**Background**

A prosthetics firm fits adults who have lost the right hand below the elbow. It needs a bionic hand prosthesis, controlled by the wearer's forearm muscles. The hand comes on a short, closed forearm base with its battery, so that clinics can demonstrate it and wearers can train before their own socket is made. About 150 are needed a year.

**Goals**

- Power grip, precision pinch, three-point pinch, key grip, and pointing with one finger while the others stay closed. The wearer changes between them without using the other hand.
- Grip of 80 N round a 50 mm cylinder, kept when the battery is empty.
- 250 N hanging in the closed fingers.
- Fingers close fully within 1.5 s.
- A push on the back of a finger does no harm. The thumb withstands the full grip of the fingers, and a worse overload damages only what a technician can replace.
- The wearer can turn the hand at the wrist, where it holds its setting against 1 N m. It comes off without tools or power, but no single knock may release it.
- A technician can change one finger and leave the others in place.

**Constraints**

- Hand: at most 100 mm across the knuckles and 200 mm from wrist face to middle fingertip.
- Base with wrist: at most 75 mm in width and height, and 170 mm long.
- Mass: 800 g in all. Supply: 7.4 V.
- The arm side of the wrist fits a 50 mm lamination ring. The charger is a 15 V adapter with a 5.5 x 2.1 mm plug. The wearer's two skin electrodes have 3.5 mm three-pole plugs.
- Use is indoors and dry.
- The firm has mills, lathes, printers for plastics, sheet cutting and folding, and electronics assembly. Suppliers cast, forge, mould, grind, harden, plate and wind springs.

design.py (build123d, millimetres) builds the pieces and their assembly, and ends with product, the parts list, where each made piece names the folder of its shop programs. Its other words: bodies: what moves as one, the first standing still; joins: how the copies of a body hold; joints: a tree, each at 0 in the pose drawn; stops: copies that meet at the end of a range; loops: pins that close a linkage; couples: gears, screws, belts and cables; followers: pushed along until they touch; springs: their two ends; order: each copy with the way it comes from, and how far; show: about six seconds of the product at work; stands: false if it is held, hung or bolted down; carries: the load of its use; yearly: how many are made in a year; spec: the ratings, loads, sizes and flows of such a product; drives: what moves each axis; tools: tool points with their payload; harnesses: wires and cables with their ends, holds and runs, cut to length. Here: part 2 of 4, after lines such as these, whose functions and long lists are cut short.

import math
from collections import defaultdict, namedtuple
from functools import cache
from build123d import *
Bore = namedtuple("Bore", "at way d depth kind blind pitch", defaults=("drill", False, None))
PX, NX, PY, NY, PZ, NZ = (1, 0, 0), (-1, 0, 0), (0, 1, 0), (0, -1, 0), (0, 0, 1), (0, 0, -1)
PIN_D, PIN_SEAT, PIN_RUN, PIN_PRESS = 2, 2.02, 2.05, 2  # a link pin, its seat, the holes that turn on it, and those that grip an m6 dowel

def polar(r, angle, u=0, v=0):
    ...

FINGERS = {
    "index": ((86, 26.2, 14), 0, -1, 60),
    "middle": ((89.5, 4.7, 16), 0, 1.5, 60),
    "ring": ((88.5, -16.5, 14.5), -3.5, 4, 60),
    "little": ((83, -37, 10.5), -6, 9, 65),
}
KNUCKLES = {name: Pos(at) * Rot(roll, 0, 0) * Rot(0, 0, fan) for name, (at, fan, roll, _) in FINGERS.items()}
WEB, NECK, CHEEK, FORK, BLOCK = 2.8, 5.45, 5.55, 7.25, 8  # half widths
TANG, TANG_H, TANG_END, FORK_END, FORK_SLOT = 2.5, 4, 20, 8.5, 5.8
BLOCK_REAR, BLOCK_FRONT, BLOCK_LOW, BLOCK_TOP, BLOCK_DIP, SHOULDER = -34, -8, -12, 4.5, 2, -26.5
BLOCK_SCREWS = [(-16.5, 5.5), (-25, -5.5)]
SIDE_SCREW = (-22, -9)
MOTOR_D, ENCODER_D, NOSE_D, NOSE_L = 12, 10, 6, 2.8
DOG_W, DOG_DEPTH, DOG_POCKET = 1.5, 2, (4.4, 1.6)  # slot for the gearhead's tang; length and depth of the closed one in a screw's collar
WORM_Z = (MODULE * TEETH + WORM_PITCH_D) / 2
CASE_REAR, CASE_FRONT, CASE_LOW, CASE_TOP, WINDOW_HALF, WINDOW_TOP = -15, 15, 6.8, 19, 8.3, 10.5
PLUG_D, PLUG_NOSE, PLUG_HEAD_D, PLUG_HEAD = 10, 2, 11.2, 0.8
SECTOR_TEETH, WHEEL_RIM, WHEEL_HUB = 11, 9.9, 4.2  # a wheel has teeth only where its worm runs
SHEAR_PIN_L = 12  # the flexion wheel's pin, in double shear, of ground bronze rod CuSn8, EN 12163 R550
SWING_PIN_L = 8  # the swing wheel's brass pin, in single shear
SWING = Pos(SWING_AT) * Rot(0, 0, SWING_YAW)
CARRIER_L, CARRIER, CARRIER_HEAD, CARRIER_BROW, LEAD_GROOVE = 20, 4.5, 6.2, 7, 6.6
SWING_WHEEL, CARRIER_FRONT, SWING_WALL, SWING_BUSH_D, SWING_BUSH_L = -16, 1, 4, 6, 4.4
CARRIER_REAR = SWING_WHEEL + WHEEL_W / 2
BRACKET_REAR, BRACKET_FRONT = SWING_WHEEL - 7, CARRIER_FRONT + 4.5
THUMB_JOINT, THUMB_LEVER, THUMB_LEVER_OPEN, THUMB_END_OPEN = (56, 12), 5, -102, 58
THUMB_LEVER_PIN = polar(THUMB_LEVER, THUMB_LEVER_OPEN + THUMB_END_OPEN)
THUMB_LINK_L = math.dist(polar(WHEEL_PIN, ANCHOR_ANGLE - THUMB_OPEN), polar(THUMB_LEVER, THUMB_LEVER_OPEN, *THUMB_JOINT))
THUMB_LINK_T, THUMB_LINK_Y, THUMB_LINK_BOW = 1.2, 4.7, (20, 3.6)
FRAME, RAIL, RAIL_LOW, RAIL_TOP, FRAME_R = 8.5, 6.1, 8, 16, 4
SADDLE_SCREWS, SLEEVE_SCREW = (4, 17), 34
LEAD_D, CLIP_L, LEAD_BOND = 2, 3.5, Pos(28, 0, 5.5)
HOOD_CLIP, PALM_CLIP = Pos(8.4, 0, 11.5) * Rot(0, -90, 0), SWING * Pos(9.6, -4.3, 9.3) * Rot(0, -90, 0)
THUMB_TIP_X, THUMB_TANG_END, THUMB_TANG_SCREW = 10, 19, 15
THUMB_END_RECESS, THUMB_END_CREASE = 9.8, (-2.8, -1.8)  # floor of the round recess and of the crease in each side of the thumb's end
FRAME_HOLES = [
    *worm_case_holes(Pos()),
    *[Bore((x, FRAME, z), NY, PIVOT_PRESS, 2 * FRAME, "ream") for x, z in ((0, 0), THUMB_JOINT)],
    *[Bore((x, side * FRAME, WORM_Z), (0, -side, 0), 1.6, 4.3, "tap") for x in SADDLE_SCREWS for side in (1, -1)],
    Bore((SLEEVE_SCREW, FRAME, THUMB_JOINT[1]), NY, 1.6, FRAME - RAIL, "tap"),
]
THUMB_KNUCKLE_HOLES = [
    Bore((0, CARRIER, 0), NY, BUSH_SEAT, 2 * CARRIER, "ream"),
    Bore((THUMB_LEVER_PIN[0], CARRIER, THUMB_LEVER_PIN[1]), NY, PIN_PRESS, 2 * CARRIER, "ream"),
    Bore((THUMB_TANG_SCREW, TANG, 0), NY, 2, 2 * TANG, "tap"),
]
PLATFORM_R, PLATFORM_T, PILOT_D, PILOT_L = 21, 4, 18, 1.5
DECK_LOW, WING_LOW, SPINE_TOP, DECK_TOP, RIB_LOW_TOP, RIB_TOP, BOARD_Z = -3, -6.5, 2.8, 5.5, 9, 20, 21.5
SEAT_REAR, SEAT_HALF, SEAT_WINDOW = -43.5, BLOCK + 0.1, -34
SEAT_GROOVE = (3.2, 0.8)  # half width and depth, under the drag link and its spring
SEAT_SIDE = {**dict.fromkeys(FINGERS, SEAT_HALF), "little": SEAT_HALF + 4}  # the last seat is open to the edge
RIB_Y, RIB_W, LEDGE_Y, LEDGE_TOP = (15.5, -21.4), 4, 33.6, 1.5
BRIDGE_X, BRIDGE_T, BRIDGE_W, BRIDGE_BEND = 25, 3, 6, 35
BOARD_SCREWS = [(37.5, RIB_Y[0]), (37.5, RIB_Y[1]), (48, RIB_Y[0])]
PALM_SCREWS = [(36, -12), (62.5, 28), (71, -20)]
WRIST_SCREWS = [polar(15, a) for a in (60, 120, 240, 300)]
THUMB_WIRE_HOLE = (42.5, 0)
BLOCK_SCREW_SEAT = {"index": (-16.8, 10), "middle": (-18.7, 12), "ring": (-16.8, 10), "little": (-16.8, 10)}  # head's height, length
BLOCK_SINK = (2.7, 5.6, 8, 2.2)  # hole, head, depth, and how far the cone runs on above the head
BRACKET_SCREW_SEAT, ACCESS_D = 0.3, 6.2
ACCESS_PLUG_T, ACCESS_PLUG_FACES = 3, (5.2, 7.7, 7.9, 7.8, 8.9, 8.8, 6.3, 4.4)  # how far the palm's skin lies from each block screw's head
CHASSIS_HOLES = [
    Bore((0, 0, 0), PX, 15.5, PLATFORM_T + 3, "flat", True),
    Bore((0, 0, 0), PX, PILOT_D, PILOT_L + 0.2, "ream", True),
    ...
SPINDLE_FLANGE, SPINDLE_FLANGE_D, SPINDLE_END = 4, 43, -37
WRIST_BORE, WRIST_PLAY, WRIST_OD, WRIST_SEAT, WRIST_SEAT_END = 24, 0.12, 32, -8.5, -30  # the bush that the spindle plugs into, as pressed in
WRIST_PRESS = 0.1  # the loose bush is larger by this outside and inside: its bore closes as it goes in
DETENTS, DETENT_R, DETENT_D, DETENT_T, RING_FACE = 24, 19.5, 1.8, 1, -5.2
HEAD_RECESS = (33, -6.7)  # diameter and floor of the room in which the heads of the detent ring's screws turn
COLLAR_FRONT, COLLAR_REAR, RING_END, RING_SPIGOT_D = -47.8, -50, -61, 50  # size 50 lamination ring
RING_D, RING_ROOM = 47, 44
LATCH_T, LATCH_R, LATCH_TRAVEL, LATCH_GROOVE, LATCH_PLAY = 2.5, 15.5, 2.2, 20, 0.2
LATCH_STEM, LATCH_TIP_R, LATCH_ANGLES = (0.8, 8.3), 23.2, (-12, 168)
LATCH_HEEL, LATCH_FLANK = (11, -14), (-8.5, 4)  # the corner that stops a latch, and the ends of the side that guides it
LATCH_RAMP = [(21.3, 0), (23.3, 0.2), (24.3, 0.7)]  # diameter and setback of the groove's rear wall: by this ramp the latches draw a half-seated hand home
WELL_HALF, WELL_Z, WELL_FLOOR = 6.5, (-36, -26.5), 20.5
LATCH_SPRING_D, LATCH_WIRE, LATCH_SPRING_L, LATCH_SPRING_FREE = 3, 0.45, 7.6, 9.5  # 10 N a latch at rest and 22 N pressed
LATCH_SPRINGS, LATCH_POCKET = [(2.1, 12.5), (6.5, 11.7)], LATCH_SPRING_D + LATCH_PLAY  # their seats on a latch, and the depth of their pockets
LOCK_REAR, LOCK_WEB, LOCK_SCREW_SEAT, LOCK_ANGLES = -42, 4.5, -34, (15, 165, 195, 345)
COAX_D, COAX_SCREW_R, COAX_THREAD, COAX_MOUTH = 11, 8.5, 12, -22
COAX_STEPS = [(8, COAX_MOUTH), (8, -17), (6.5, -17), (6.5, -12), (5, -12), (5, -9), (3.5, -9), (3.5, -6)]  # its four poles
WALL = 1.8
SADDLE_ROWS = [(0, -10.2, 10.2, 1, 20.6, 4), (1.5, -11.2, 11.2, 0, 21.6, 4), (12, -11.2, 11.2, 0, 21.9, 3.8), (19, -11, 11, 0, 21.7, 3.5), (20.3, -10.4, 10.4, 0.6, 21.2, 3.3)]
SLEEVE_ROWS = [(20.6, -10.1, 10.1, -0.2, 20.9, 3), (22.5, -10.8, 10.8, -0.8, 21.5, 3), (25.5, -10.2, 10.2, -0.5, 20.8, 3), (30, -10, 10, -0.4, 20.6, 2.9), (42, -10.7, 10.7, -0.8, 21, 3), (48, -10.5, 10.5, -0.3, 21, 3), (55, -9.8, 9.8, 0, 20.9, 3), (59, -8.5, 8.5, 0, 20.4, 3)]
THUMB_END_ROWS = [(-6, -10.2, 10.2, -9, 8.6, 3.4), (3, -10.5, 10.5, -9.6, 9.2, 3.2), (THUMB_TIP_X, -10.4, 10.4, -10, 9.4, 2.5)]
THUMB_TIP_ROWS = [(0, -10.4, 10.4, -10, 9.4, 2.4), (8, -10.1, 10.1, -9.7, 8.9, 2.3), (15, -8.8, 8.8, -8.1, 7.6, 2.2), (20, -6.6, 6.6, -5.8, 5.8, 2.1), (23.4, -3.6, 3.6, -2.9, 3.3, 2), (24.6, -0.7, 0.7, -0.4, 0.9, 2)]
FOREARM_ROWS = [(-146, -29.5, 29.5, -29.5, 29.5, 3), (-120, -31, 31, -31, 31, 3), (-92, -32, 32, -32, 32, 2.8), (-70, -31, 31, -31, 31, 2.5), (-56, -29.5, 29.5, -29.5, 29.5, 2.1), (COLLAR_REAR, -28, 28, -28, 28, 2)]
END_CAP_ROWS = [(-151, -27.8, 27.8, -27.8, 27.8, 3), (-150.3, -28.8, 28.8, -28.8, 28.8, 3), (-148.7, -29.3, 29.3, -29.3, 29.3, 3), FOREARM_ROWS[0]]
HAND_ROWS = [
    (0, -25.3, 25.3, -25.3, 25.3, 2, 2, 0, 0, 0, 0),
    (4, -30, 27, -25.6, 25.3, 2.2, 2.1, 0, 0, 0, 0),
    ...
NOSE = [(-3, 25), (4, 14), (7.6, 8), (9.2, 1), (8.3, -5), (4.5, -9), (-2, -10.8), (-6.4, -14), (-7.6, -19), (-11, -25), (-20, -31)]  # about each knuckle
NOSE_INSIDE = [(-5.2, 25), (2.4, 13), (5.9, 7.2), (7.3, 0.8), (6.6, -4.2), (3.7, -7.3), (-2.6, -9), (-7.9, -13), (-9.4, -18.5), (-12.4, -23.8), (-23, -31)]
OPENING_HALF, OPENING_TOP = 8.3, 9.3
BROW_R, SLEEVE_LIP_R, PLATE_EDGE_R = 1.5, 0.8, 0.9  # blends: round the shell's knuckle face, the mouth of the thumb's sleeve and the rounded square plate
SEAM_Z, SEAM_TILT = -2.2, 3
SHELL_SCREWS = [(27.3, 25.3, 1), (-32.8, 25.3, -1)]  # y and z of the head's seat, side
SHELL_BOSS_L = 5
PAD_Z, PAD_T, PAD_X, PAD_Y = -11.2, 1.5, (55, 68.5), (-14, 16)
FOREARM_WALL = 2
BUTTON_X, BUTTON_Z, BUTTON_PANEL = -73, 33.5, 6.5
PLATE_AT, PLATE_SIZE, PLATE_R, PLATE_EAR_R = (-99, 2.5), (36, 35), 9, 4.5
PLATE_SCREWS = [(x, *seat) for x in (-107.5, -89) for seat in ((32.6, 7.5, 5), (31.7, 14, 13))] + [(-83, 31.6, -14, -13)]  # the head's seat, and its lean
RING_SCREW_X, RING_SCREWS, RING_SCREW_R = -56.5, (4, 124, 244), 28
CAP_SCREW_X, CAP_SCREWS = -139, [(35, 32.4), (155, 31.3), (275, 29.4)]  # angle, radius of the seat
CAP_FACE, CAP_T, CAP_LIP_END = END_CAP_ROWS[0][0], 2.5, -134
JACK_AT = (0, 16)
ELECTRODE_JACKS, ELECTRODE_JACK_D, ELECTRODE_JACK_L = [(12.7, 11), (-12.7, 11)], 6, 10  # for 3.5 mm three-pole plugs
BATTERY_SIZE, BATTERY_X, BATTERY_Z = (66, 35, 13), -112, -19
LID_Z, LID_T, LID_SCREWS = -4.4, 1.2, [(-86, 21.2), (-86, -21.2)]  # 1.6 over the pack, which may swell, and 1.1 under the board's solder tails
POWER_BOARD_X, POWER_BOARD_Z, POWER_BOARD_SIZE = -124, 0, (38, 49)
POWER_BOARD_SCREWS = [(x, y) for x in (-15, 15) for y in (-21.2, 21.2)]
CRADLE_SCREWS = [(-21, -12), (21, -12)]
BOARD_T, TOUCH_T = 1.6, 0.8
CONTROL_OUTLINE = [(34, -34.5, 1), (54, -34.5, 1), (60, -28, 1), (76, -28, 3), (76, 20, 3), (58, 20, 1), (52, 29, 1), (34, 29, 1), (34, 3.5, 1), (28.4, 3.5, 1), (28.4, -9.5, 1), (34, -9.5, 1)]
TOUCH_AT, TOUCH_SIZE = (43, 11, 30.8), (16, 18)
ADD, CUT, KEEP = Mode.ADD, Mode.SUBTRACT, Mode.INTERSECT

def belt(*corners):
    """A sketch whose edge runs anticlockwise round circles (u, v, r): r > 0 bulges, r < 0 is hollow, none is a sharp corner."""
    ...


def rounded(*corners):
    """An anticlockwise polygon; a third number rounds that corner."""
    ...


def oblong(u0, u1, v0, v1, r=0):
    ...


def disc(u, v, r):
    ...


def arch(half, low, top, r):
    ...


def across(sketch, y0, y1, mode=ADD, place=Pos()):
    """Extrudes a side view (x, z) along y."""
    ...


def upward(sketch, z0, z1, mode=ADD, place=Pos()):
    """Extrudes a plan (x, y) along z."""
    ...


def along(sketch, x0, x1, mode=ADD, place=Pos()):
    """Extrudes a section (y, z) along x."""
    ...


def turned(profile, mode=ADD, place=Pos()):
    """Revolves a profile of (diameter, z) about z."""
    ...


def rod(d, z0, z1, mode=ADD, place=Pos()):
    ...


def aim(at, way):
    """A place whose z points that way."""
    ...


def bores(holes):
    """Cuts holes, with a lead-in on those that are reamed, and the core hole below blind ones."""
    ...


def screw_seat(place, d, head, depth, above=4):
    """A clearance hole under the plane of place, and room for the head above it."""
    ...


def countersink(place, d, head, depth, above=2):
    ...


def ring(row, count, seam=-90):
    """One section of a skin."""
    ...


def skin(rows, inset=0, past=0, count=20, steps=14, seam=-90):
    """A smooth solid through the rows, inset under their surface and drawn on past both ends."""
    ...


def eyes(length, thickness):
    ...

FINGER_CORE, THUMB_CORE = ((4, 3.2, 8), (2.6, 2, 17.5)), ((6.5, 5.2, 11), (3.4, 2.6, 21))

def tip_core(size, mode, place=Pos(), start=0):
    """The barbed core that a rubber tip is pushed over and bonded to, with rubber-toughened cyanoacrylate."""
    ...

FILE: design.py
def make_thumb_frame():
    x, z = THUMB_JOINT
    with BuildPart() as frame:
        side = belt((CASE_REAR, CASE_LOW), (-11, CASE_LOW - 3.2, -3.2), (0, 0, 6), (20, RAIL_LOW - 6, -6), (x, z, RAIL_TOP - z), (25, RAIL_TOP + 6, -6), (18, CASE_TOP), (CASE_REAR, CASE_TOP))
        across(side, -FRAME, FRAME)
        along(arch(FRAME, -10, CASE_TOP, FRAME_R), CASE_REAR, x + 10, KEEP)
        across(belt((-20, -10), (x + 10, -10), (x + 10, 25), (CASE_FRONT, 25), (CASE_FRONT, CASE_LOW), (-20, CASE_LOW)), -RAIL, RAIL, CUT)
        for y in (-RAIL + 1.5, RAIL - 1.5):
            upward(disc(CASE_FRONT + 1.5, y, 2.15), -10, 25, CUT)  # corner reliefs for the motor's face
        upward(oblong(-WINDOW_HALF, WINDOW_HALF, -3, 3, 2.1), CASE_LOW, WINDOW_TOP, CUT)
        bores(FRAME_HOLES)
    return frame.part


def make_thumb_link():
    """Bowed, to pass between the motor and the floor of the sleeve."""
    x, rise = THUMB_LINK_BOW
    with BuildPart() as link:
        upward(belt((0, 0, 2), (x, rise - 21.3, -20), (THUMB_LINK_L, 0, 2), (x, rise - 18.6, 20)), 0, THUMB_LINK_T)
        eyes(THUMB_LINK_L, THUMB_LINK_T)
    return link.part


def make_shear_pin():
    """Keys the flexion wheel to the carrier; its ends carry the thumb's links, between the cheeks of the frame."""
    with BuildPart() as pin:
        rod(PIN_D, 0, SHEAR_PIN_L)
    return pin.part


def make_swing_shear_pin():
    """Keys the swing wheel to the carrier; the bracket's rear wall shuts it in."""
    with BuildPart() as pin:
        rod(PIN_D, 0, SWING_PIN_L)
    return pin.part


def make_thumb_knuckle():
    with BuildPart() as knuckle:
        side = belt((0, 0, 4), (*THUMB_LEVER_PIN, 2.3), (10.6, -5.1, -2.1), (THUMB_TANG_END, -3), (THUMB_TANG_END, 3), (8.5, 3))
        across(side, -CARRIER, CARRIER)
        for y in (TANG, -TANG - 5):
            across(oblong(FORK_END, 25, -10, 10), y, y + 5, CUT)
        bores(THUMB_KNUCKLE_HOLES)
    return knuckle.part


def make_thumb_saddle():
    with BuildPart() as cover:
        add(skin(SADDLE_ROWS, count=24, steps=18))
        across(rounded((-1, 3, 4), (21, 3, 2), (21, 25), (-1, 25)), -15, 15, KEEP)
        along(arch(FRAME + 0.05, -5, CASE_TOP + 0.2, FRAME_R), -2, 25, CUT)
        for x in SADDLE_SCREWS:
            for side in (1, -1):
                screw_seat(aim((x, side * (FRAME + 1.3), WORM_Z), (0, side, 0)), 1.9, 3.5, 2)
    return cover.part


def lead_clip(place, foot):
    """Two lips that grip the thumb motor's lead."""
    along(arch(2.1, -foot, 1.5, 1), -CLIP_L / 2, CLIP_L / 2, ADD, place)
    along(disc(0, 0, LEAD_D / 2), -CLIP_L / 2, CLIP_L / 2, CUT, place)
    along(oblong(-0.5, 0.5, 0, 2), -CLIP_L / 2, CLIP_L / 2, CUT, place)


def make_thumb_sleeve():
    rail, slot = FRAME + 0.15, RAIL + 0.1
    with BuildPart() as cover:
        add(skin(SLEEVE_ROWS, count=24, steps=26))
        across(rounded((46.5, -2), (62, -2), (62, 23.5), (55.6, 17.6), (48.5, 17.6, 5)), -12, 12, CUT)
        fillet([edge for edge in cover.faces().sort_by(SortBy.AREA)[-1].edges() if edge.bounding_box().min.X > SLEEVE_SCREW], SLEEVE_LIP_R)
        half = [(slot, 1.8, 0.6), (slot, RAIL_LOW - 0.3), (rail, RAIL_LOW - 0.3), (rail, RAIL_TOP + 0.3), (slot, 18.9), (2, 19.3)]
        along(rounded(*half, *[(-c[0], *c[1:]) for c in half[::-1]]), 19, 60, CUT)
        screw_seat(aim((SLEEVE_SCREW, FRAME + 1, THUMB_JOINT[1]), PY), 1.9, 3.5, 2)
    return cover.part


def make_thumb_end():
    with BuildPart() as cover:
        add(skin(THUMB_END_ROWS, count=24))
        across(belt((0, 0, 5.2), (7, -6), (8.6, -11), (12, -11), (12, 11), (3, 11), (0, 6.8)), -12, 12, KEEP)
        across(belt((-8, -12), (FORK_END + 0.1, -12), (FORK_END + 0.1, 5.5), (-8, 5.5)), -FRAME - 0.3, FRAME + 0.3, CUT)
        tip_core(THUMB_CORE, ADD, Pos(THUMB_TIP_X, 0, 0), -1)
        across(belt((8, -5.6), (11, -3.15), (THUMB_TANG_END + 0.3, -3.15), (THUMB_TANG_END + 0.3, 3.15), (8, 3.15)), -TANG - 0.2, TANG, CUT)
        screw_seat(aim((THUMB_TANG_SCREW, 4.2, 0), PY), 2.3, 4.3, 3)
        for side in (1, -1):
            screw_seat(aim((0, side * THUMB_END_RECESS, 0), (0, side, 0)), 3.6, 6, 2)  # shows the joint's pin
            across(oblong(-6, THUMB_TIP_X + 1, *THUMB_END_CREASE), *sorted((side * THUMB_END_RECESS, side * 12)), CUT)
    return cover.part


def make_thumb_tip():
    with BuildPart() as tip:
        add(skin(THUMB_TIP_ROWS))
        tip_core(THUMB_CORE, CUT)
    return tip.part


# ---------------------------------------------------------------- palm
def block_screw_places():
    return [(name, KNUCKLES[name] * aim((x, y, BLOCK_SCREW_SEAT[name][0]), NZ)) for name in FINGERS for x, y in BLOCK_SCREWS]


def chassis_blank():
    """The chassis before the fingers' seats are cut."""
    flare = [(10, 17.5, 4), (PLATFORM_T, PLATFORM_R)]
    plan = rounded((PLATFORM_T, -PLATFORM_R), (10, -17.5, 4), (14, -17.5, 4), (20, -23.4, 4), (44, -23.4, 4), (48, -41, 3), (69.5, -42, 2), (71, -27, 4), (76, -24, 2), (77.5, 12, 4), (73.5, 18, 4), (73.5, 34.6, 2), (48, 33.5, 4), (31, 25, 4), (26, 17.5, 4), *flare)
    with BuildPart() as chassis:
        across(belt((2, DECK_LOW), (80, DECK_LOW), (80, DECK_TOP), (58, DECK_TOP), (58, SPINE_TOP), (2, SPINE_TOP)), -50, 40)
        upward(oblong(40, 80, -50, -25), WING_LOW, DECK_LOW)
        upward(plan, WING_LOW, DECK_TOP, KEEP)
        along(disc(0, 0, PLATFORM_R), 0, PLATFORM_T)
        for y, start, end in zip(RIB_Y, (21, 22), (50.5, 40)):
            across(belt((start, 0), (end, 0), (end, BOARD_Z), (33, BOARD_Z), (33, RIB_TOP), (start, RIB_TOP)), y - RIB_W / 2, y + RIB_W / 2)
        inner = RIB_Y[0] - RIB_W / 2
        upward(rounded((2, 9), (PLATFORM_T, 9), (PLATFORM_T, inner, 3.2), (22, inner), (22, inner + RIB_W), *flare, (PLATFORM_T, inner + 1), (2, inner + 1)), 0, RIB_LOW_TOP)
        upward(oblong(PLATFORM_T, 28, -10, 8, 3.2), DECK_LOW, SPINE_TOP, CUT)  # the wrist's wires rise here
        upward(oblong(40, 80, LEDGE_Y, 40), LEDGE_TOP, DECK_TOP, CUT)  # leaves no fin beside the index finger's seat
        x, y = THUMB_WIRE_HOLE
        upward(oblong(x - 3.3, x + 5, y - 7, y + 3.3, 3.2), DECK_LOW, SPINE_TOP, CUT)  # passes the thumb's plug
        for place in KNUCKLES.values():
            x, y, _ = (place * Pos(SEAT_WINDOW, 0, BLOCK_LOW)).position
            upward(oblong(x - 4.5, x + 4.5, y - 5, y + 5, 3.2), WING_LOW, DECK_TOP, CUT)  # saves weight
    return chassis.part


def make_chassis():
    with BuildPart() as chassis:
        add(chassis_blank())
        for name, place in KNUCKLES.items():
            upward(oblong(SEAT_REAR, 5, -SEAT_SIDE[name], SEAT_HALF, 3.2), BLOCK_LOW, 0, CUT, place)
            upward(oblong(SEAT_WINDOW, 5, -SEAT_GROOVE[0], SEAT_GROOVE[0]), BLOCK_LOW - SEAT_GROOVE[1], 0, CUT, place)
        bores(CHASSIS_HOLES)
        for _, place in block_screw_places():
            countersink(place, *BLOCK_SINK)
    return chassis.part


def shell_screw_places():
    return [Pos(BRIDGE_X, y, z) * Rot(-side * BRIDGE_BEND, 0, 0) for y, z, side in SHELL_SCREWS]


def bridge_line(drop):
    """Corners (y, z) of the shell bridge's section, drop under its top face."""
    ends = []
    for place, (_, _, side) in zip(shell_screw_places(), SHELL_SCREWS):
        tip = (place * Pos(0, side * BRIDGE_W / 2, -SHELL_BOSS_L - drop)).position
        top = RIB_TOP + BRIDGE_T - drop
        ends.append([(tip.Y, tip.Z), (tip.Y - side * (top - tip.Z) / math.tan(math.radians(BRIDGE_BEND)), top, BRIDGE_T + 3.2 - drop)])
    return ends[0] + ends[1][::-1]


def make_shell_bridge():
    with BuildPart() as bridge:
        along(rounded(*bridge_line(0), *bridge_line(BRIDGE_T)[::-1]), BRIDGE_X - BRIDGE_W / 2, BRIDGE_X + BRIDGE_W / 2)
        for y in RIB_Y:
            upward(disc(BRIDGE_X, y, 1.1), RIB_TOP - 1, RIB_TOP + BRIDGE_T, CUT)
        for place in shell_screw_places():
            rod(2.5, -SHELL_BOSS_L - BRIDGE_T - 1, 0, CUT, place)
    return bridge.part


def nose(profile):
    """All that lies behind the shell's front, which follows the row of knuckles."""
    spots = [at for at, *_ in FINGERS.values()]
    sections = []
    for x, y, z in [(78, 47, 11), *spots, (72, -58, 6)]:
        points = [Vector(x + u, y, z + v) for u, v in profile]
        back = [points[-1], Vector(40, y, -60), Vector(-5, y, -60), Vector(-5, y, 50), Vector(70, y, 50), points[0]]
        sections.append(Wire([Edge.make_spline(points), *[Edge.make_line(a, b) for a, b in zip(back, back[1:])]]))
    return Solid.make_loft(sections)


def thumb_recess(grow):
    """The room in the heel of the palm where the thumb swings."""
    with BuildPart() as recess:
        along(rounded((-16 - grow, -40), (50, -40), (50, 10 + grow), (14 - grow / 2, 10 + grow), (8 - grow / 2, 4.5 + grow), (-10.8 - grow, 4.5 + grow, 3.5 + grow)), -26 - grow, 30, ADD, SWING)
        turned([(0, -30), (47 - 2 * grow, -30), (22.6 - 2 * grow, -15.5), (22.6 - 2 * grow, -13.4), (0, -13.4)], CUT, SWING * Rot(0, 90, 0))
    return recess.part


@cache
def hand_solid(inset=0):
    with BuildPart() as hand:
        add(skin(HAND_ROWS, inset, past=inset / 2, count=64, steps=22))
        add(nose(NOSE_INSIDE if inset else NOSE), mode=KEEP)
        if not inset:
            fillet(hand.edges().sort_by(SortBy.LENGTH)[-1], BROW_R)
        add(thumb_recess(inset), mode=CUT)
    return hand.part


@cache
def hand_shell():
    with BuildPart() as shell:
        add(hand_solid())
        add(hand_solid(WALL), mode=CUT)
    return shell.part


def boss(d, z0, z1, place, within):
    """A round boss that ends inside a wall."""
    add(rod(d, z0, z1, Mode.PRIVATE, place) & within)


SEAM = Pos(0, 0, SEAM_Z) * Rot(SEAM_TILT, 0, 0)
RADIAL_SCREW = KNUCKLES["index"] * aim((SIDE_SCREW[0], BLOCK + 3.4, SIDE_SCREW[1]), PY)

def make_back_shell():
    with BuildPart() as shell:
        add(hand_shell())
        for place in shell_screw_places():
            boss(7, -SHELL_BOSS_L, 3, place, hand_solid(WALL / 2))
            screw_seat(place, 2.8, 5.4, SHELL_BOSS_L + 1)
        x, y, z = TOUCH_AT
        add(upward(oblong(x - TOUCH_SIZE[0] / 2, x + TOUCH_SIZE[0] / 2, y - TOUCH_SIZE[1] / 2, y + TOUCH_SIZE[1] / 2, 2), z, z + 5, Mode.PRIVATE) & hand_solid(WALL / 2))  # touch panel's seat
        boss(6.5, -3.1, 2, RADIAL_SCREW, hand_solid(WALL / 2))
        countersink(RADIAL_SCREW, 2.3, 4.5, 5)
        upward(oblong(-10, 120, -70, 60), 0, 60, KEEP, SEAM)
        for name, place in KNUCKLES.items():
            along(arch(OPENING_HALF, -22, OPENING_TOP, 7), -14, 20, CUT, place)
            if name != "little":
                across(oblong(-17, 5.5, -24, -4), -16, 0, CUT, place)  # open between the blocks
        at, fan, *_ = FINGERS["little"]
        for x0, x1, room in ((-14, 8, 1), (BLOCK_REAR - 1, SHOULDER - 3, 0.8)):
            upward(oblong(x0, x1, -BLOCK - room, 0), -25, 4, CUT, Pos(at) * Rot(0, 0, fan))  # lets the shell down past the rolled block
    return shell.part


def pad_outline():
    return oblong(*PAD_X, *PAD_Y, 5)


def make_palm_cover():
    with BuildPart() as cover:
        add(hand_shell())
        upward(oblong(-10, 120, -70, 60), -60, -0.1, KEEP, SEAM)
        upward(pad_outline(), PAD_Z, PAD_Z + 2)
        upward(pad_outline(), PAD_Z - 6, PAD_Z, CUT)
        for x, y in PALM_SCREWS:
            boss(7.5, -40, DECK_LOW, Pos(x, y, 0), hand_solid(WALL / 2))
            screw_seat(aim((x, y, DECK_LOW - 3.5), NZ), 2.8, 5.2, 4, 35)
        upward(oblong(CARRIER_REAR - 0.4, 11.5, -6.5, 16, 1), -30, 16, CUT, SWING)  # passes the carrier
        upward(oblong(BRACKET_REAR - 0.4, -3, -17, PLUG_HEAD + 0.4 - CASE_REAR), CASE_LOW - 0.3, 16, CUT, SWING)
        along(belt((0, 0, WHEEL_RIM + 0.4), (0, 12, WHEEL_RIM + 0.4)), SWING_WHEEL - 3, CARRIER_REAR + 1, CUT, SWING)  # passes the wheel
        lead_clip(PALM_CLIP, 3)
        for _, place in block_screw_places():
            rod(ACCESS_D, 0, 14, CUT, place)  # a finger comes off while the cover stays on
    return cover.part


def make_access_plug():
    with BuildPart() as access_plug:
        rod(ACCESS_D + 0.4, 0, ACCESS_PLUG_T)
    return access_plug.part


def make_palm_pad():
    with BuildPart() as pad:
        upward(oblong(PAD_X[0] + 0.3, PAD_X[1] - 0.3, PAD_Y[0] + 0.3, PAD_Y[1] - 0.3, 4.7), 0, PAD_T)
        for y in (-10, -6.5, 5.5, 9, 12.5):
            upward(oblong(PAD_X[0] + 3, PAD_X[1] - 3, y - 0.8, y + 0.8, 0.75), 0, PAD_T, CUT)  # grip slots
        x, y, _ = block_screw_places()[3][1].position
        upward(disc(x, y, ACCESS_D / 2 + 0.3), 0, PAD_T, CUT)
        upward(oblong(x, PAD_X[1], y - 2.5, y + 2.5), 0, PAD_T, CUT)
    return pad.part


# ---------------------------------------------------------------- wrist: z of these pieces is the hand's X
JOURNAL_D, LATCH_REAR = WRIST_BORE - WRIST_PLAY, WRIST_SEAT_END - LATCH_T
LATCH_GROOVE_W = LATCH_T + 0.3
SPINDLE_OUTSIDE = [(LATCH_GROOVE - 1, SPINDLE_END), (JOURNAL_D, SPINDLE_END + 3), (JOURNAL_D, -SPINDLE_FLANGE), (SPINDLE_FLANGE_D, -SPINDLE_FLANGE), (SPINDLE_FLANGE_D, 0), (PILOT_D - 0.04, 0), (PILOT_D - 0.04, PILOT_L - 0.4), (PILOT_D - 0.84, PILOT_L)]
SPINDLE_ROOM = (17.5, -5)  # diameter and floor of the room for the coaxial plug
DETENT_PINS, DETENT_SCREWS = [polar(14.7, a) for a in (0, 180)], [polar(14.5, a) for a in (90, 270)]
FLANGE_WINDOWS = [polar(15.8, a) for a in (30, 150, 210, 330)]
SPINDLE_HOLES = [Bore((x, y, 0), NZ, d, SPINDLE_FLANGE, kind) for spots, d, kind in ((WRIST_SCREWS, 3, "tap"), (DETENT_SCREWS, 1.6, "tap"), (DETENT_PINS, PIN_PRESS, "ream"), (FLANGE_WINDOWS, 5, "drill")) for x, y in spots]
SPINDLE_HOLES += [Bore((0, 0, PILOT_L), NZ, COAX_THREAD, PILOT_L - SPINDLE_ROOM[1], "tap", False, 1)]
DETENT_SPOTS = [polar(DETENT_R, 360 * k / DETENTS) for k in range(DETENTS)]


def make_wrist_spindle():
    """The hand's plug: its cone pushes the latches aside, which then drop into the groove."""
    with BuildPart() as spindle:
        turned([(SPINDLE_ROOM[0], SPINDLE_END), *SPINDLE_OUTSIDE, (0, PILOT_L), (0, SPINDLE_ROOM[1]), SPINDLE_ROOM])
        turned([(LATCH_GROOVE, LATCH_REAR), *[(d, LATCH_REAR - back) for d, back in LATCH_RAMP], (WRIST_OD, LATCH_REAR + LATCH_GROOVE_W), (LATCH_GROOVE, LATCH_REAR + LATCH_GROOVE_W)], CUT)
        bores(SPINDLE_HOLES)
    return spindle.part


def make_detent_ring():
    """Hard strip for the plungers' balls, screwed to the spindle's flange and keyed by two pins."""
    with BuildPart() as detent_ring:
        rod(SPINDLE_FLANGE_D + 0.2, 0, DETENT_T)
        rod(WRIST_BORE + 0.3, 0, DETENT_T, CUT)
        for spots, d in ((DETENT_SPOTS, DETENT_D), (DETENT_PINS, PIN_SEAT + 0.15), (DETENT_SCREWS, 1.9), (WRIST_SCREWS, 3.6)):
            for x, y in spots:
                upward(disc(x, y, d / 2), 0, DETENT_T, CUT)
    return detent_ring.part


RING_OUTSIDE = [(RING_SPIGOT_D - 1, RING_END), (RING_SPIGOT_D, RING_END + 0.5), (RING_SPIGOT_D, COLLAR_REAR), (56, COLLAR_REAR), (56, COLLAR_FRONT - 1.5), (53, COLLAR_FRONT), (RING_D, COLLAR_FRONT + 0.5), (RING_D, -0.5)]
RING_INSIDE = [(RING_ROOM, -0.5), (RING_ROOM, RING_FACE), (HEAD_RECESS[0], RING_FACE), HEAD_RECESS, (27, HEAD_RECESS[1]), (27, WRIST_SEAT), (WRIST_OD, WRIST_SEAT), (WRIST_OD, WRIST_SEAT_END + 0.5), (WRIST_OD + 1, WRIST_SEAT_END), (RING_ROOM, WRIST_SEAT_END), (RING_ROOM, RING_END)]
LOCK_SCREWS = [polar(19.1, a) for a in LOCK_ANGLES]
PLUNGER_SPOTS = [polar(DETENT_R, a) for a in (45, 135, 225, 315)]
RING_HOLES = [*[Bore((x, y, RING_FACE), NZ, 4, 10.2, "tap") for x, y in PLUNGER_SPOTS], *[Bore((x, y, RING_FACE), NZ, 3.3, RING_FACE - WRIST_SEAT_END) for x, y in PLUNGER_SPOTS]]
RING_POCKETS = [Bore((*polar(19.7, a), WRIST_SEAT_END), PZ, 4.5, 22, "flat", True) for a in range(0, 360, 30) if a % 180 != 90]  # save weight
RING_LOCK_HOLES = [Bore((x, y, WRIST_SEAT_END), PZ, 2.5, 5, "tap", True) for x, y in LOCK_SCREWS]
RING_RADIAL_HOLES = [Bore((*polar(RING_SPIGOT_D / 2, a), RING_SCREW_X), (*polar(-1, a), 0), 3, 3.5, "tap") for a in RING_SCREWS]


def make_arm_ring():
    with BuildPart() as arm_ring:
        turned(RING_OUTSIDE + RING_INSIDE)
        bores(RING_HOLES + RING_POCKETS + RING_LOCK_HOLES + RING_RADIAL_HOLES)
        for turn in (0, 180):
            across(oblong(-WELL_HALF, WELL_HALF, *WELL_Z, 3.2), -RING_D, -WELL_FLOOR, CUT, Rot(0, 0, turn))  # finger well
    return arm_ring.part


WRIST_BUSH_OUTSIDE = [(WRIST_OD - 1, WRIST_SEAT), (WRIST_OD + WRIST_PRESS, WRIST_SEAT - 0.5), (WRIST_OD + WRIST_PRESS, WRIST_SEAT_END)]
WRIST_BUSH_INSIDE = [(WRIST_BORE + 1.2, WRIST_SEAT), (WRIST_BORE + WRIST_PRESS, WRIST_SEAT - 1), (WRIST_BORE + WRIST_PRESS, WRIST_SEAT_END)]


def make_wrist_bush():
    with BuildPart() as bush:
        turned(WRIST_BUSH_OUTSIDE + WRIST_BUSH_INSIDE[::-1])
    return bush.part


def make_wrist_latch():
    """A hook that reaches half round the spindle into its groove; its stem, on the other side, presses it out."""
    inner, outer = LATCH_STEM
    (x0, y0), (x1, y1) = LATCH_SPRINGS
    with BuildPart() as latch:
        upward(rounded((inner, -RING_D), (outer, -RING_D), (outer, LATCH_HEEL[1]), LATCH_HEEL, *[(LATCH_R, y, 6) for y in LATCH_FLANK], (outer, y1), ((x0 + x1) / 2, y1), ((x0 + x1) / 2, y0), (inner, y0)), 0, LATCH_T)
        upward(disc(0, 0, LATCH_TIP_R), 0, LATCH_T, KEEP)
        upward(disc(0, -LATCH_TRAVEL, WRIST_BORE / 2 + 0.35), 0, LATCH_T, CUT)
        fillet(latch.edges().filter_by(Axis.Z).sort_by(Axis.Y)[:2], 1)
    return latch.part


def make_latch_spring():
    return make_tube(LATCH_SPRING_D - 2 * LATCH_WIRE, LATCH_SPRING_D, 0, LATCH_SPRING_L)


def make_lock_ring():
    """Guides and stops the latches, seats their springs, and carries the coaxial plug."""
    floor, spring = LATCH_REAR - LATCH_PLAY, LATCH_SPRING_D / 2 + LATCH_PLAY
    inner, outer, flank = LATCH_STEM[0] - LATCH_PLAY, LATCH_STEM[1] + LATCH_PLAY, LATCH_R + LATCH_PLAY
    top = LATCH_SPRINGS[0][1] + LATCH_TRAVEL
    with BuildPart() as lock:
        turned([(0, LOCK_REAR), (28, LOCK_REAR), (28, LOCK_SCREW_SEAT - 2), (RING_ROOM - 0.3, LOCK_SCREW_SEAT - 2), (RING_ROOM - 0.3, WRIST_SEAT_END), (0, WRIST_SEAT_END)])
        rod(WRIST_BORE + 0.8, LOCK_REAR + LOCK_WEB, WRIST_SEAT_END, CUT)
        rod(COAX_D + 0.4, LOCK_REAR, WRIST_SEAT_END, CUT)
        for angle in LATCH_ANGLES:
            room = rounded((inner, -RING_D), (outer, -RING_D), (outer, LATCH_HEEL[1]), (LATCH_HEEL[0] + LATCH_PLAY, LATCH_HEEL[1]), (flank, LATCH_FLANK[0]), (flank, LATCH_FLANK[1] + LATCH_TRAVEL, 4), (outer, top), (inner, top))
            upward(room, floor, WRIST_SEAT_END, CUT, Rot(0, 0, angle))
            for x, y in LATCH_SPRINGS:
                upward(oblong(x - spring, x + spring, 0, y + LATCH_SPRING_L), WRIST_SEAT_END - LATCH_POCKET, WRIST_SEAT_END, CUT, Rot(0, 0, angle))
        for turn in (0, 180):
            upward(oblong(-WELL_HALF, WELL_HALF, -RING_D, -WELL_FLOOR), WELL_Z[0] + 1, WRIST_SEAT_END, CUT, Rot(0, 0, turn))
        for (x, y), angle in zip(LOCK_SCREWS, LOCK_ANGLES):
            upward(disc(x, y, 1.4), LOCK_REAR, WRIST_SEAT_END, CUT)
            upward(belt((x, y, 2.7), (*polar(RING_D, angle), 2.7)), LOCK_REAR, LOCK_SCREW_SEAT, CUT)
        for side in (1, -1):
            upward(disc(side * COAX_SCREW_R, 0, 0.85), LOCK_REAR, WRIST_SEAT_END, CUT)
    return lock.part


# ---------------------------------------------------------------- forearm
@cache
def forearm_solid(inset=0):
    return skin(FOREARM_ROWS, inset, past=0.5 * (inset == FOREARM_WALL), count=32, seam=180)


def radial(x, angle, r):
    return aim((x, *polar(r, angle)), (0, *polar(1, angle)))


def plate_outline():
    """Three round corners; the fourth is drawn out to an ear for the last screw."""
    (x, z), (u, v), (ear_x, _, ear_z, _) = PLATE_AT, (size / 2 - PLATE_R for size in PLATE_SIZE), PLATE_SCREWS[-1]
    return belt((x - u, z - v, PLATE_R), (ear_x, ear_z, PLATE_EAR_R), (x + u, z + v, PLATE_R), (x - u, z + v, PLATE_R))


def plate_screw_places():
    return [aim((x, y, z), (0, *polar(1, lean))) for x, y, z, lean in PLATE_SCREWS]


def make_forearm_housing():
    inside = forearm_solid(FOREARM_WALL / 2)
    with BuildPart() as housing:
        add(forearm_solid())
        add(forearm_solid(FOREARM_WALL) & along(oblong(-40, 40, -40, 40), -160, RING_END - 1, Mode.PRIVATE), mode=CUT)
        along(disc(0, 0, RING_SPIGOT_D / 2 + 0.1), RING_END - 2, 0, CUT)
        at = Pos(BUTTON_X, 0, BUTTON_Z)
        turned([(0, -BUTTON_PANEL), (21, -BUTTON_PANEL), (21, -3.5), (18.5, -0.8), (17, 0), (0, 0)], ADD, at)
        rod(12.3, -10, 1, CUT, at)
        for place in plate_screw_places():
            boss(6.5, -7, 0, place, inside)
            rod(2.9, -8, 2, CUT, place)
        across(oblong(PLATE_AT[0] - 13, PLATE_AT[0] + 13, -11, 3, 4), 20, 40, CUT)  # service opening under the plate
        for a in RING_SCREWS:
            screw_seat(radial(RING_SCREW_X, a, RING_SCREW_R), 3.4, 6.4, 5)
        for a, r in CAP_SCREWS:
            screw_seat(radial(CAP_SCREW_X, a, r), 3.4, 6.4, 5)
    return housing.part


def make_oval_plate():
    with BuildPart() as plate:
        across(plate_outline(), 15, 40)
        add(forearm_solid(-1.3), mode=KEEP)
        add(forearm_solid(-0.02), mode=CUT)
        fillet(plate.faces().sort_by(SortBy.AREA)[-1].edges(), PLATE_EDGE_R)
        for place in plate_screw_places():
            screw_seat(place, 2.3, 4.3, 3)
    return plate.part


def make_end_cap():
    rim = FOREARM_ROWS[0][0]
    with BuildPart() as cap:
        add(skin(END_CAP_ROWS, count=32, steps=6))
        section = Face(ring((rim, -27.2, 27.2, -27.2, 27.2, 3), 32))
        extrude(section, CAP_LIP_END - rim, PX)
        extrude(Face(ring((CAP_FACE + CAP_T, -25.7, 25.7, -25.7, 25.7, 3), 32)), 20, PX, mode=CUT)
        for a, r in CAP_SCREWS:
            place = radial(CAP_SCREW_X, a, r)
            rod(8, -8, -3.6, ADD, place)
            rod(3.9, -9, 0, CUT, place)
        along(disc(*JACK_AT, 4.1), CAP_FACE, rim, CUT)
        for y, z in ELECTRODE_JACKS:
            along(disc(y, z, ELECTRODE_JACK_D / 2 + 0.1), CAP_FACE, rim, CUT)
        for y, z in CRADLE_SCREWS:
            screw_seat(aim((CAP_FACE + 1, y, z), NX), 2.4, 4.6, 3)
    return cap.part


CRADLE_REAR, CRADLE_FRONT, CRADLE_HALF = CAP_FACE + CAP_T, BATTERY_X + BATTERY_SIZE[0] / 2 + 2, BATTERY_SIZE[1] / 2 + 1.8
BOARD_POSTS, POST_R = [(POWER_BOARD_X + x, y) for x, y in POWER_BOARD_SCREWS], 2.8


def make_battery_cradle():
    length, width, _ = BATTERY_SIZE
    rear, front = CRADLE_REAR, BATTERY_X + length / 2
    with BuildPart() as cradle:
        upward(oblong(rear, CRADLE_FRONT, -CRADLE_HALF, CRADLE_HALF), BATTERY_Z - 1.5, LID_Z)
        for x, y in BOARD_POSTS + LID_SCREWS:
            upward(disc(x, y, POST_R), LID_Z - 9, LID_Z)
        for y, z in CRADLE_SCREWS:
            along(disc(y, z, POST_R), rear, rear + 7)
            along(disc(y, z, 0.85), rear, rear + 6, CUT)
        for x, y in BOARD_POSTS + LID_SCREWS:
            upward(disc(x, y, 0.85), LID_Z - 7, LID_Z, CUT)
        upward(oblong(front - length - 0.3, front + 0.3, -width / 2 - 0.3, width / 2 + 0.3), BATTERY_Z, 5, CUT)
        along(oblong(-5, 5, BATTERY_Z + 3, 5), front, front + 3, CUT)  # the pack's leads
        for x in (front - length + 5, front - length / 2 + 3):
            upward(oblong(x, x + 25, -12, 12, 4), BATTERY_Z - 1.5, BATTERY_Z, CUT)  # the pack is pushed out here
    return cradle.part


def make_battery_lid():
    """Shuts the pack in, and carries the power board on four spacers."""
    with BuildPart() as lid:
        upward(oblong(CRADLE_REAR + 0.3, CRADLE_FRONT, -CRADLE_HALF, CRADLE_HALF), LID_Z, LID_Z + LID_T)
        for spots, top in ((BOARD_POSTS, POWER_BOARD_Z), (LID_SCREWS, LID_Z + LID_T)):
            for x, y in spots:
                upward(belt((x, y, POST_R), (x, math.copysign(CRADLE_HALF - 1, y), POST_R)), LID_Z, LID_Z + LID_T)
                upward(disc(x, y, POST_R - 0.2), LID_Z, top)
                upward(disc(x, y, 1.25), LID_Z, top, CUT)
    return lid.part


# ---------------------------------------------------------------- boards
def board(outline, thickness, holes=(), d=2.2):
    with BuildPart() as bare:
        upward(outline, 0, thickness)
        for x, y in holes:
            upward(disc(x, y, d / 2), 0, thickness, CUT)
    return bare.part


def make_control_board():
    return board(rounded(*CONTROL_OUTLINE), BOARD_T, BOARD_SCREWS)


def make_power_board():
    length, width = POWER_BOARD_SIZE
    return board(oblong(-length / 2, length / 2, -width / 2, width / 2, 2), BOARD_T, POWER_BOARD_SCREWS, 2.7)


def make_touch_panel():
    length, width = TOUCH_SIZE
    return board(oblong(-length / 2, length / 2, -width / 2, width / 2, 2), TOUCH_T)


# ---------------------------------------------------------------- bought parts
HEADS = {("ISO4762", 2): (3.8, 2, 1.5), ("ISO4762", 3): (5.5, 3, 2.5), ("ISO7380", 2.5): (4.7, 1.4, 1.5), ("ISO7380", 3): (5.7, 1.65, 2), ("ISO10642", 2): (4.48, 0, 1.3), ("ISO10642", 2.5): (5.6, 0, 1.5),
         ("ISO7045", 1.6): (3.2, 1.3, 0), ("ISO7045", 2): (4, 1.6, 0), ("TAPPING", 2.2): (4.2, 1.8, 0)}  # head diameter, height, hexagon
SCREWS = {
    "Cap screw M2x6": ("ISO4762", 2, 6), "Cap screw M3x8": ("ISO4762", 3, 8), "Countersunk screw M2.5x10": ("ISO10642", 2.5, 10), "Countersunk screw M2.5x12": ("ISO10642", 2.5, 12),
    "Countersunk screw M2x6": ("ISO10642", 2, 6), "Button screw M2.5x8": ("ISO7380", 2.5, 8), "Button screw M3x6": ("ISO7380", 3, 6), "Button screw M3x8": ("ISO7380", 3, 8),
    "Pan screw M1.6x3": ("ISO7045", 1.6, 3), "Pan screw M1.6x4": ("ISO7045", 1.6, 4), "Pan screw M2x6": ("ISO7045", 2, 6), "Pan screw M2x8": ("ISO7045", 2, 8),
    "Tapping screw 2.2x12": ("TAPPING", 2.2, 12), "Tapping screw 2.2x6.5": ("TAPPING", 2.2, 6.5),
}
DOWELS = {f"Dowel pin {d}x{length}": (d, length) for d, length in ((2, 5), (2, 12), (3, 14), (3, 16), (4, 28))}


def make_screw(name):
    standard, d, length = SCREWS[name]
    head, high, key = HEADS[standard, d]
    tip = [(0.4, -length), (d, 0.8 * d - length)] if standard == "TAPPING" else [(0.76 * d, -length), (d, 0.12 * d - length)]
    crown = {"ISO4762": [(d, 0), (head, 0), (head, 0.9 * high), (0.92 * head, high)], "ISO10642": [(d, (d - head) / 2), (head, 0)],
             "ISO7380": [(d, 0), (head, 0), (head, 0.15 * high), (0.9 * head, 0.45 * high), (0.7 * head, 0.8 * high), (0.45 * head, high)]}
    with BuildPart() as screw:
        turned([(0, -length), *tip, *crown.get(standard, [(d, 0), (head, 0), (head, 0.45 * high), (0.85 * head, 0.8 * high), (0.6 * head, high)]), (0, high)])
        if key:
            upward(belt(*[polar(key / math.sqrt(3), 60 * k) for k in range(6)]), high - 0.45 * d, high, CUT)
        else:
            for turn in (0, 90):
                upward(oblong(-0.27 * head, 0.27 * head, -0.25, 0.25), 0.4 * high, high, CUT, Rot(0, 0, turn))
    return screw.part


def make_dowel(name):
    d, length = DOWELS[name]
    with BuildPart() as pin:
        turned([(0, 0), (0.8 * d, 0), (d, 0.1 * d), (d, length - 0.1 * d), (0.8 * d, length), (0, length)])
    return pin.part


def make_tube(inside, outside, z0, z1):
    """Bearing rings, heat-set inserts and coil springs."""
    with BuildPart() as tube:
        turned([(inside, z0), (outside, z0), (outside, z1), (inside, z1)])
    return tube.part


def make_outer_ring(inside, land, outside, width):
    """A ball bearing's outer ring with its balls and cage."""
    with BuildPart() as outer:
        turned([(inside, 0.3), (land, 0.3), (land, 0), (outside, 0), (outside, width), (land, width), (land, width - 0.3), (inside, width - 0.3)])
    return outer.part


def make_nut(d, flats, height):
    with BuildPart() as nut:
        upward(belt(*[polar(flats / math.sqrt(3), 60 * k) for k in range(6)]), 0, height)
        rod(d, 0, height, CUT)
    return nut.part


def make_gearmotor(lengths):
    """Threaded nose, planetary head, coreless motor and encoder cap."""
    head, motor, end = (-sum(lengths[:k]) for k in (1, 2, 3))
    with BuildPart() as case:
        turned([(0, end), (ENCODER_D - 1, end), (ENCODER_D, end + 0.5), (ENCODER_D, motor), (MOTOR_D - 1, motor), (MOTOR_D, motor + 0.5), (MOTOR_D, head - 0.3), (MOTOR_D - 0.5, head), (MOTOR_D, head + 0.3),
                (MOTOR_D, 0), (NOSE_D, 0), (NOSE_D, NOSE_L), (3.05, NOSE_L), (3.05, -3), (0, -3)])
    return case.part


def make_gearmotor_shaft():
    with BuildPart() as shaft:
        rod(3, -2.9, 3)
        upward(oblong(-1.3, 1.3, 0.02 - DOG_W / 2, DOG_W / 2 - 0.02), 3, 3 + DOG_DEPTH)
    return shaft.part


def make_ball_plunger_body():
    with BuildPart() as body:
        turned([(0, -9), (3.4, -9), (4, -8.7), (4, -0.3), (3.4, 0), (2.46, 0), (2.46, -0.15), (2.54, -0.15), (2.54, -5.5), (0, -5.5)])
        upward(oblong(-3, 3, -0.3, 0.3), -9, -8.3, CUT)
    return body.part


def make_ball_plunger_ball():
    with BuildPart() as ball:
        with Locations((0, 0, -0.52)):
            Sphere(1.25)
    return ball.part


def make_coaxial_plug():
    with BuildPart() as plug:
        turned([(0, LOCK_REAR - 2), (22, LOCK_REAR - 2), (22, LOCK_REAR), (COAX_D, LOCK_REAR), (COAX_D, COAX_MOUTH - 0.5), (COAX_STEPS[0][0], COAX_MOUTH - 0.5), *COAX_STEPS[1:], (0, COAX_STEPS[-1][1])])
        for side in (1, -1):
            upward(disc(side * COAX_SCREW_R, 0, 1.3), LOCK_REAR - 2, LOCK_REAR, CUT)
    return plug.part


def make_coaxial_socket():
    room = [(d + 0.1, z + 0.5 * (k > 0)) for k, (d, z) in enumerate(COAX_STEPS)]
    with BuildPart() as socket:
        turned([(0, room[-1][1]), *room[::-1], (COAX_D - 0.4, COAX_MOUTH), (COAX_D - 0.4, SPINDLE_ROOM[1]), (COAX_THREAD, SPINDLE_ROOM[1]), (COAX_THREAD, PILOT_L), (0, PILOT_L)])
        upward(belt(*[polar(7.5, 60 * k) for k in range(6)]), PILOT_L, PILOT_L + 1.5)
    return socket.part


BUTTON_DEPTH = 17


def make_button_body():
    with BuildPart() as body:
        turned([(0, -BUTTON_DEPTH), (10.6, -BUTTON_DEPTH), (10.6, -11), (12, -11), (12, 0), (15, 0), (15, 0.8), (13, 1.8), (10.1, 1.8), (10.1, -3.5), (0, -3.5)])
    return body.part


def make_button_lens():
    with BuildPart() as lens:
        turned([(0, -2), (10, -2), (10, 1.8), (9, 2.2), (0, 2.2)])
    return lens.part


def make_charging_socket():
    with BuildPart() as jack:
        turned([(0, -13), (6.5, -13), (6.5, -8), (8, -8), (8, 0), (10, 0), (10, 2), (5.7, 2), (5.7, -7), (2, -7), (2, 1), (0, 1)])
    return jack.part


def make_battery():
    length, width, height = BATTERY_SIZE
    with BuildPart() as pack:
        along(oblong(-width / 2, width / 2, 0, height, 2), -length / 2, length / 2)
    return pack.part


def make_electrode_socket():
    with BuildPart() as jack:
        upward(oblong(-4.5, 4.5, -6, 4.5, 0.5), -ELECTRODE_JACK_L, 0)
        rod(ELECTRODE_JACK_D, 0, 4.5)
        rod(3.6, -9.5, 4.5, CUT)
    return jack.part


# ---------------------------------------------------------------- where each copy stands, and what moves
PLACES, BODIES = defaultdict(list), defaultdict(list, forearm=[])
JOINS, JOINTS, LOOPS, COUPLES, DRIVES, TOOLS, FOLLOWERS, STOPS, SPRINGS = ([] for _ in range(9))
TO_X, TO_Y = Location(Plane.YZ), Location(Plane.XZ)  # stand a piece's z along +x, or along -y
OVER = Rot(180, 0, 0)


# Motor noses, worm plugs, the coaxial socket and all screws into metal take medium thread locker.
# Lead screws, nuts and their guides, worms, bushes, shims, link eyes, the detent ring and the wrist latches are greased.
def put(piece, place, body):
    PLACES[piece].append(place)
    name = f"{piece}-{len(PLACES[piece])}"
    BODIES[body].append(name)
    return name


def point(place, *at):
    return list((place * Pos(*at)).position)


def way(place, *direction):
    return [round(b - a, 12) for a, b in zip(point(place, 0, 0, 0), point(place, *direction))]


def step(copies, place=None, direction=None, travel=30):
    copies = [copies] if isinstance(copies, str) else list(copies)
    return {"put": copies, **({"from": way(place, *direction), "travel": travel} if place else {})}


def led_in(copy, place, *moves):
    return {"put": [copy], "path": [way(place, *move) for move in moves]}


def fasten(piece, place, body, travel=16):
    """Puts a screw or insert in along its own axis."""
    return step(put(piece, place, body), place, PZ, travel)


def cross(piece, length, place, body, *seats, join="press"):
    """Puts a pin or bush in along y, evenly about place."""
    name = put(piece, place * Pos(0, length / 2, 0) * TO_Y, body)
    JOINS.extend([name, other, join] for other in seats)
    return step(name, place, PY)


def dowel(d, length, place, body, *seats):
    return cross(f"Dowel pin {d}x{length}", length, place, body, *seats)


def riveted(piece, place, body, cheeks):
    """Puts a link pin in along y and spins its tail over."""
    name = put(piece, place * TO_Y * OVER, body)
    JOINS.append([name, cheeks, "stake"])
    return step(name, place, PY)


def hinge(name, on, moves, place, axis=PY, **more):
    JOINTS.append({"name": name, "type": "hinge", "on": on, "moves": moves, "at": point(place, 0, 0, 0), "axis": way(place, *axis), **more})


def loop(first, second, place):
    LOOPS.append({"between": [first, second], "at": point(place, 0, 0, 0), "axis": way(place, *PY)})


def side_at(spot, angle=0):
    """A place in a side view (x, z), turned from x toward z."""
    return Pos(spot[0], 0, spot[1]) * Rot(0, -angle, 0)


def bearing_of(a, b):
    return math.degrees(math.atan2(b[1] - a[1], b[0] - a[0]))


def lever_angle(anchor, joint, lever, link, side):
    """The angle of a lever on joint whose end is tied to anchor by a link."""
    span = math.dist(anchor, joint)
    return bearing_of(joint, anchor) % 360 + side * math.degrees(math.acos((span**2 + lever**2 - link**2) / (2 * span * lever)))


def ball_bearing(place, shaft, turning, fixed, kind):
    inner, outer = put(f"{kind} bearing inner ring", place, turning), put(f"{kind} bearing outer ring", place, fixed)
    JOINS.append([inner, shaft, "press"])  # a push fit, trapped against its shoulder
    return inner, outer


def gearmotor(kind, place, driven, turning, fixed):
    case, shaft = put(f"{kind} gearmotor", place, fixed), put(f"{kind} gearmotor shaft", place, turning)
    return case, shaft
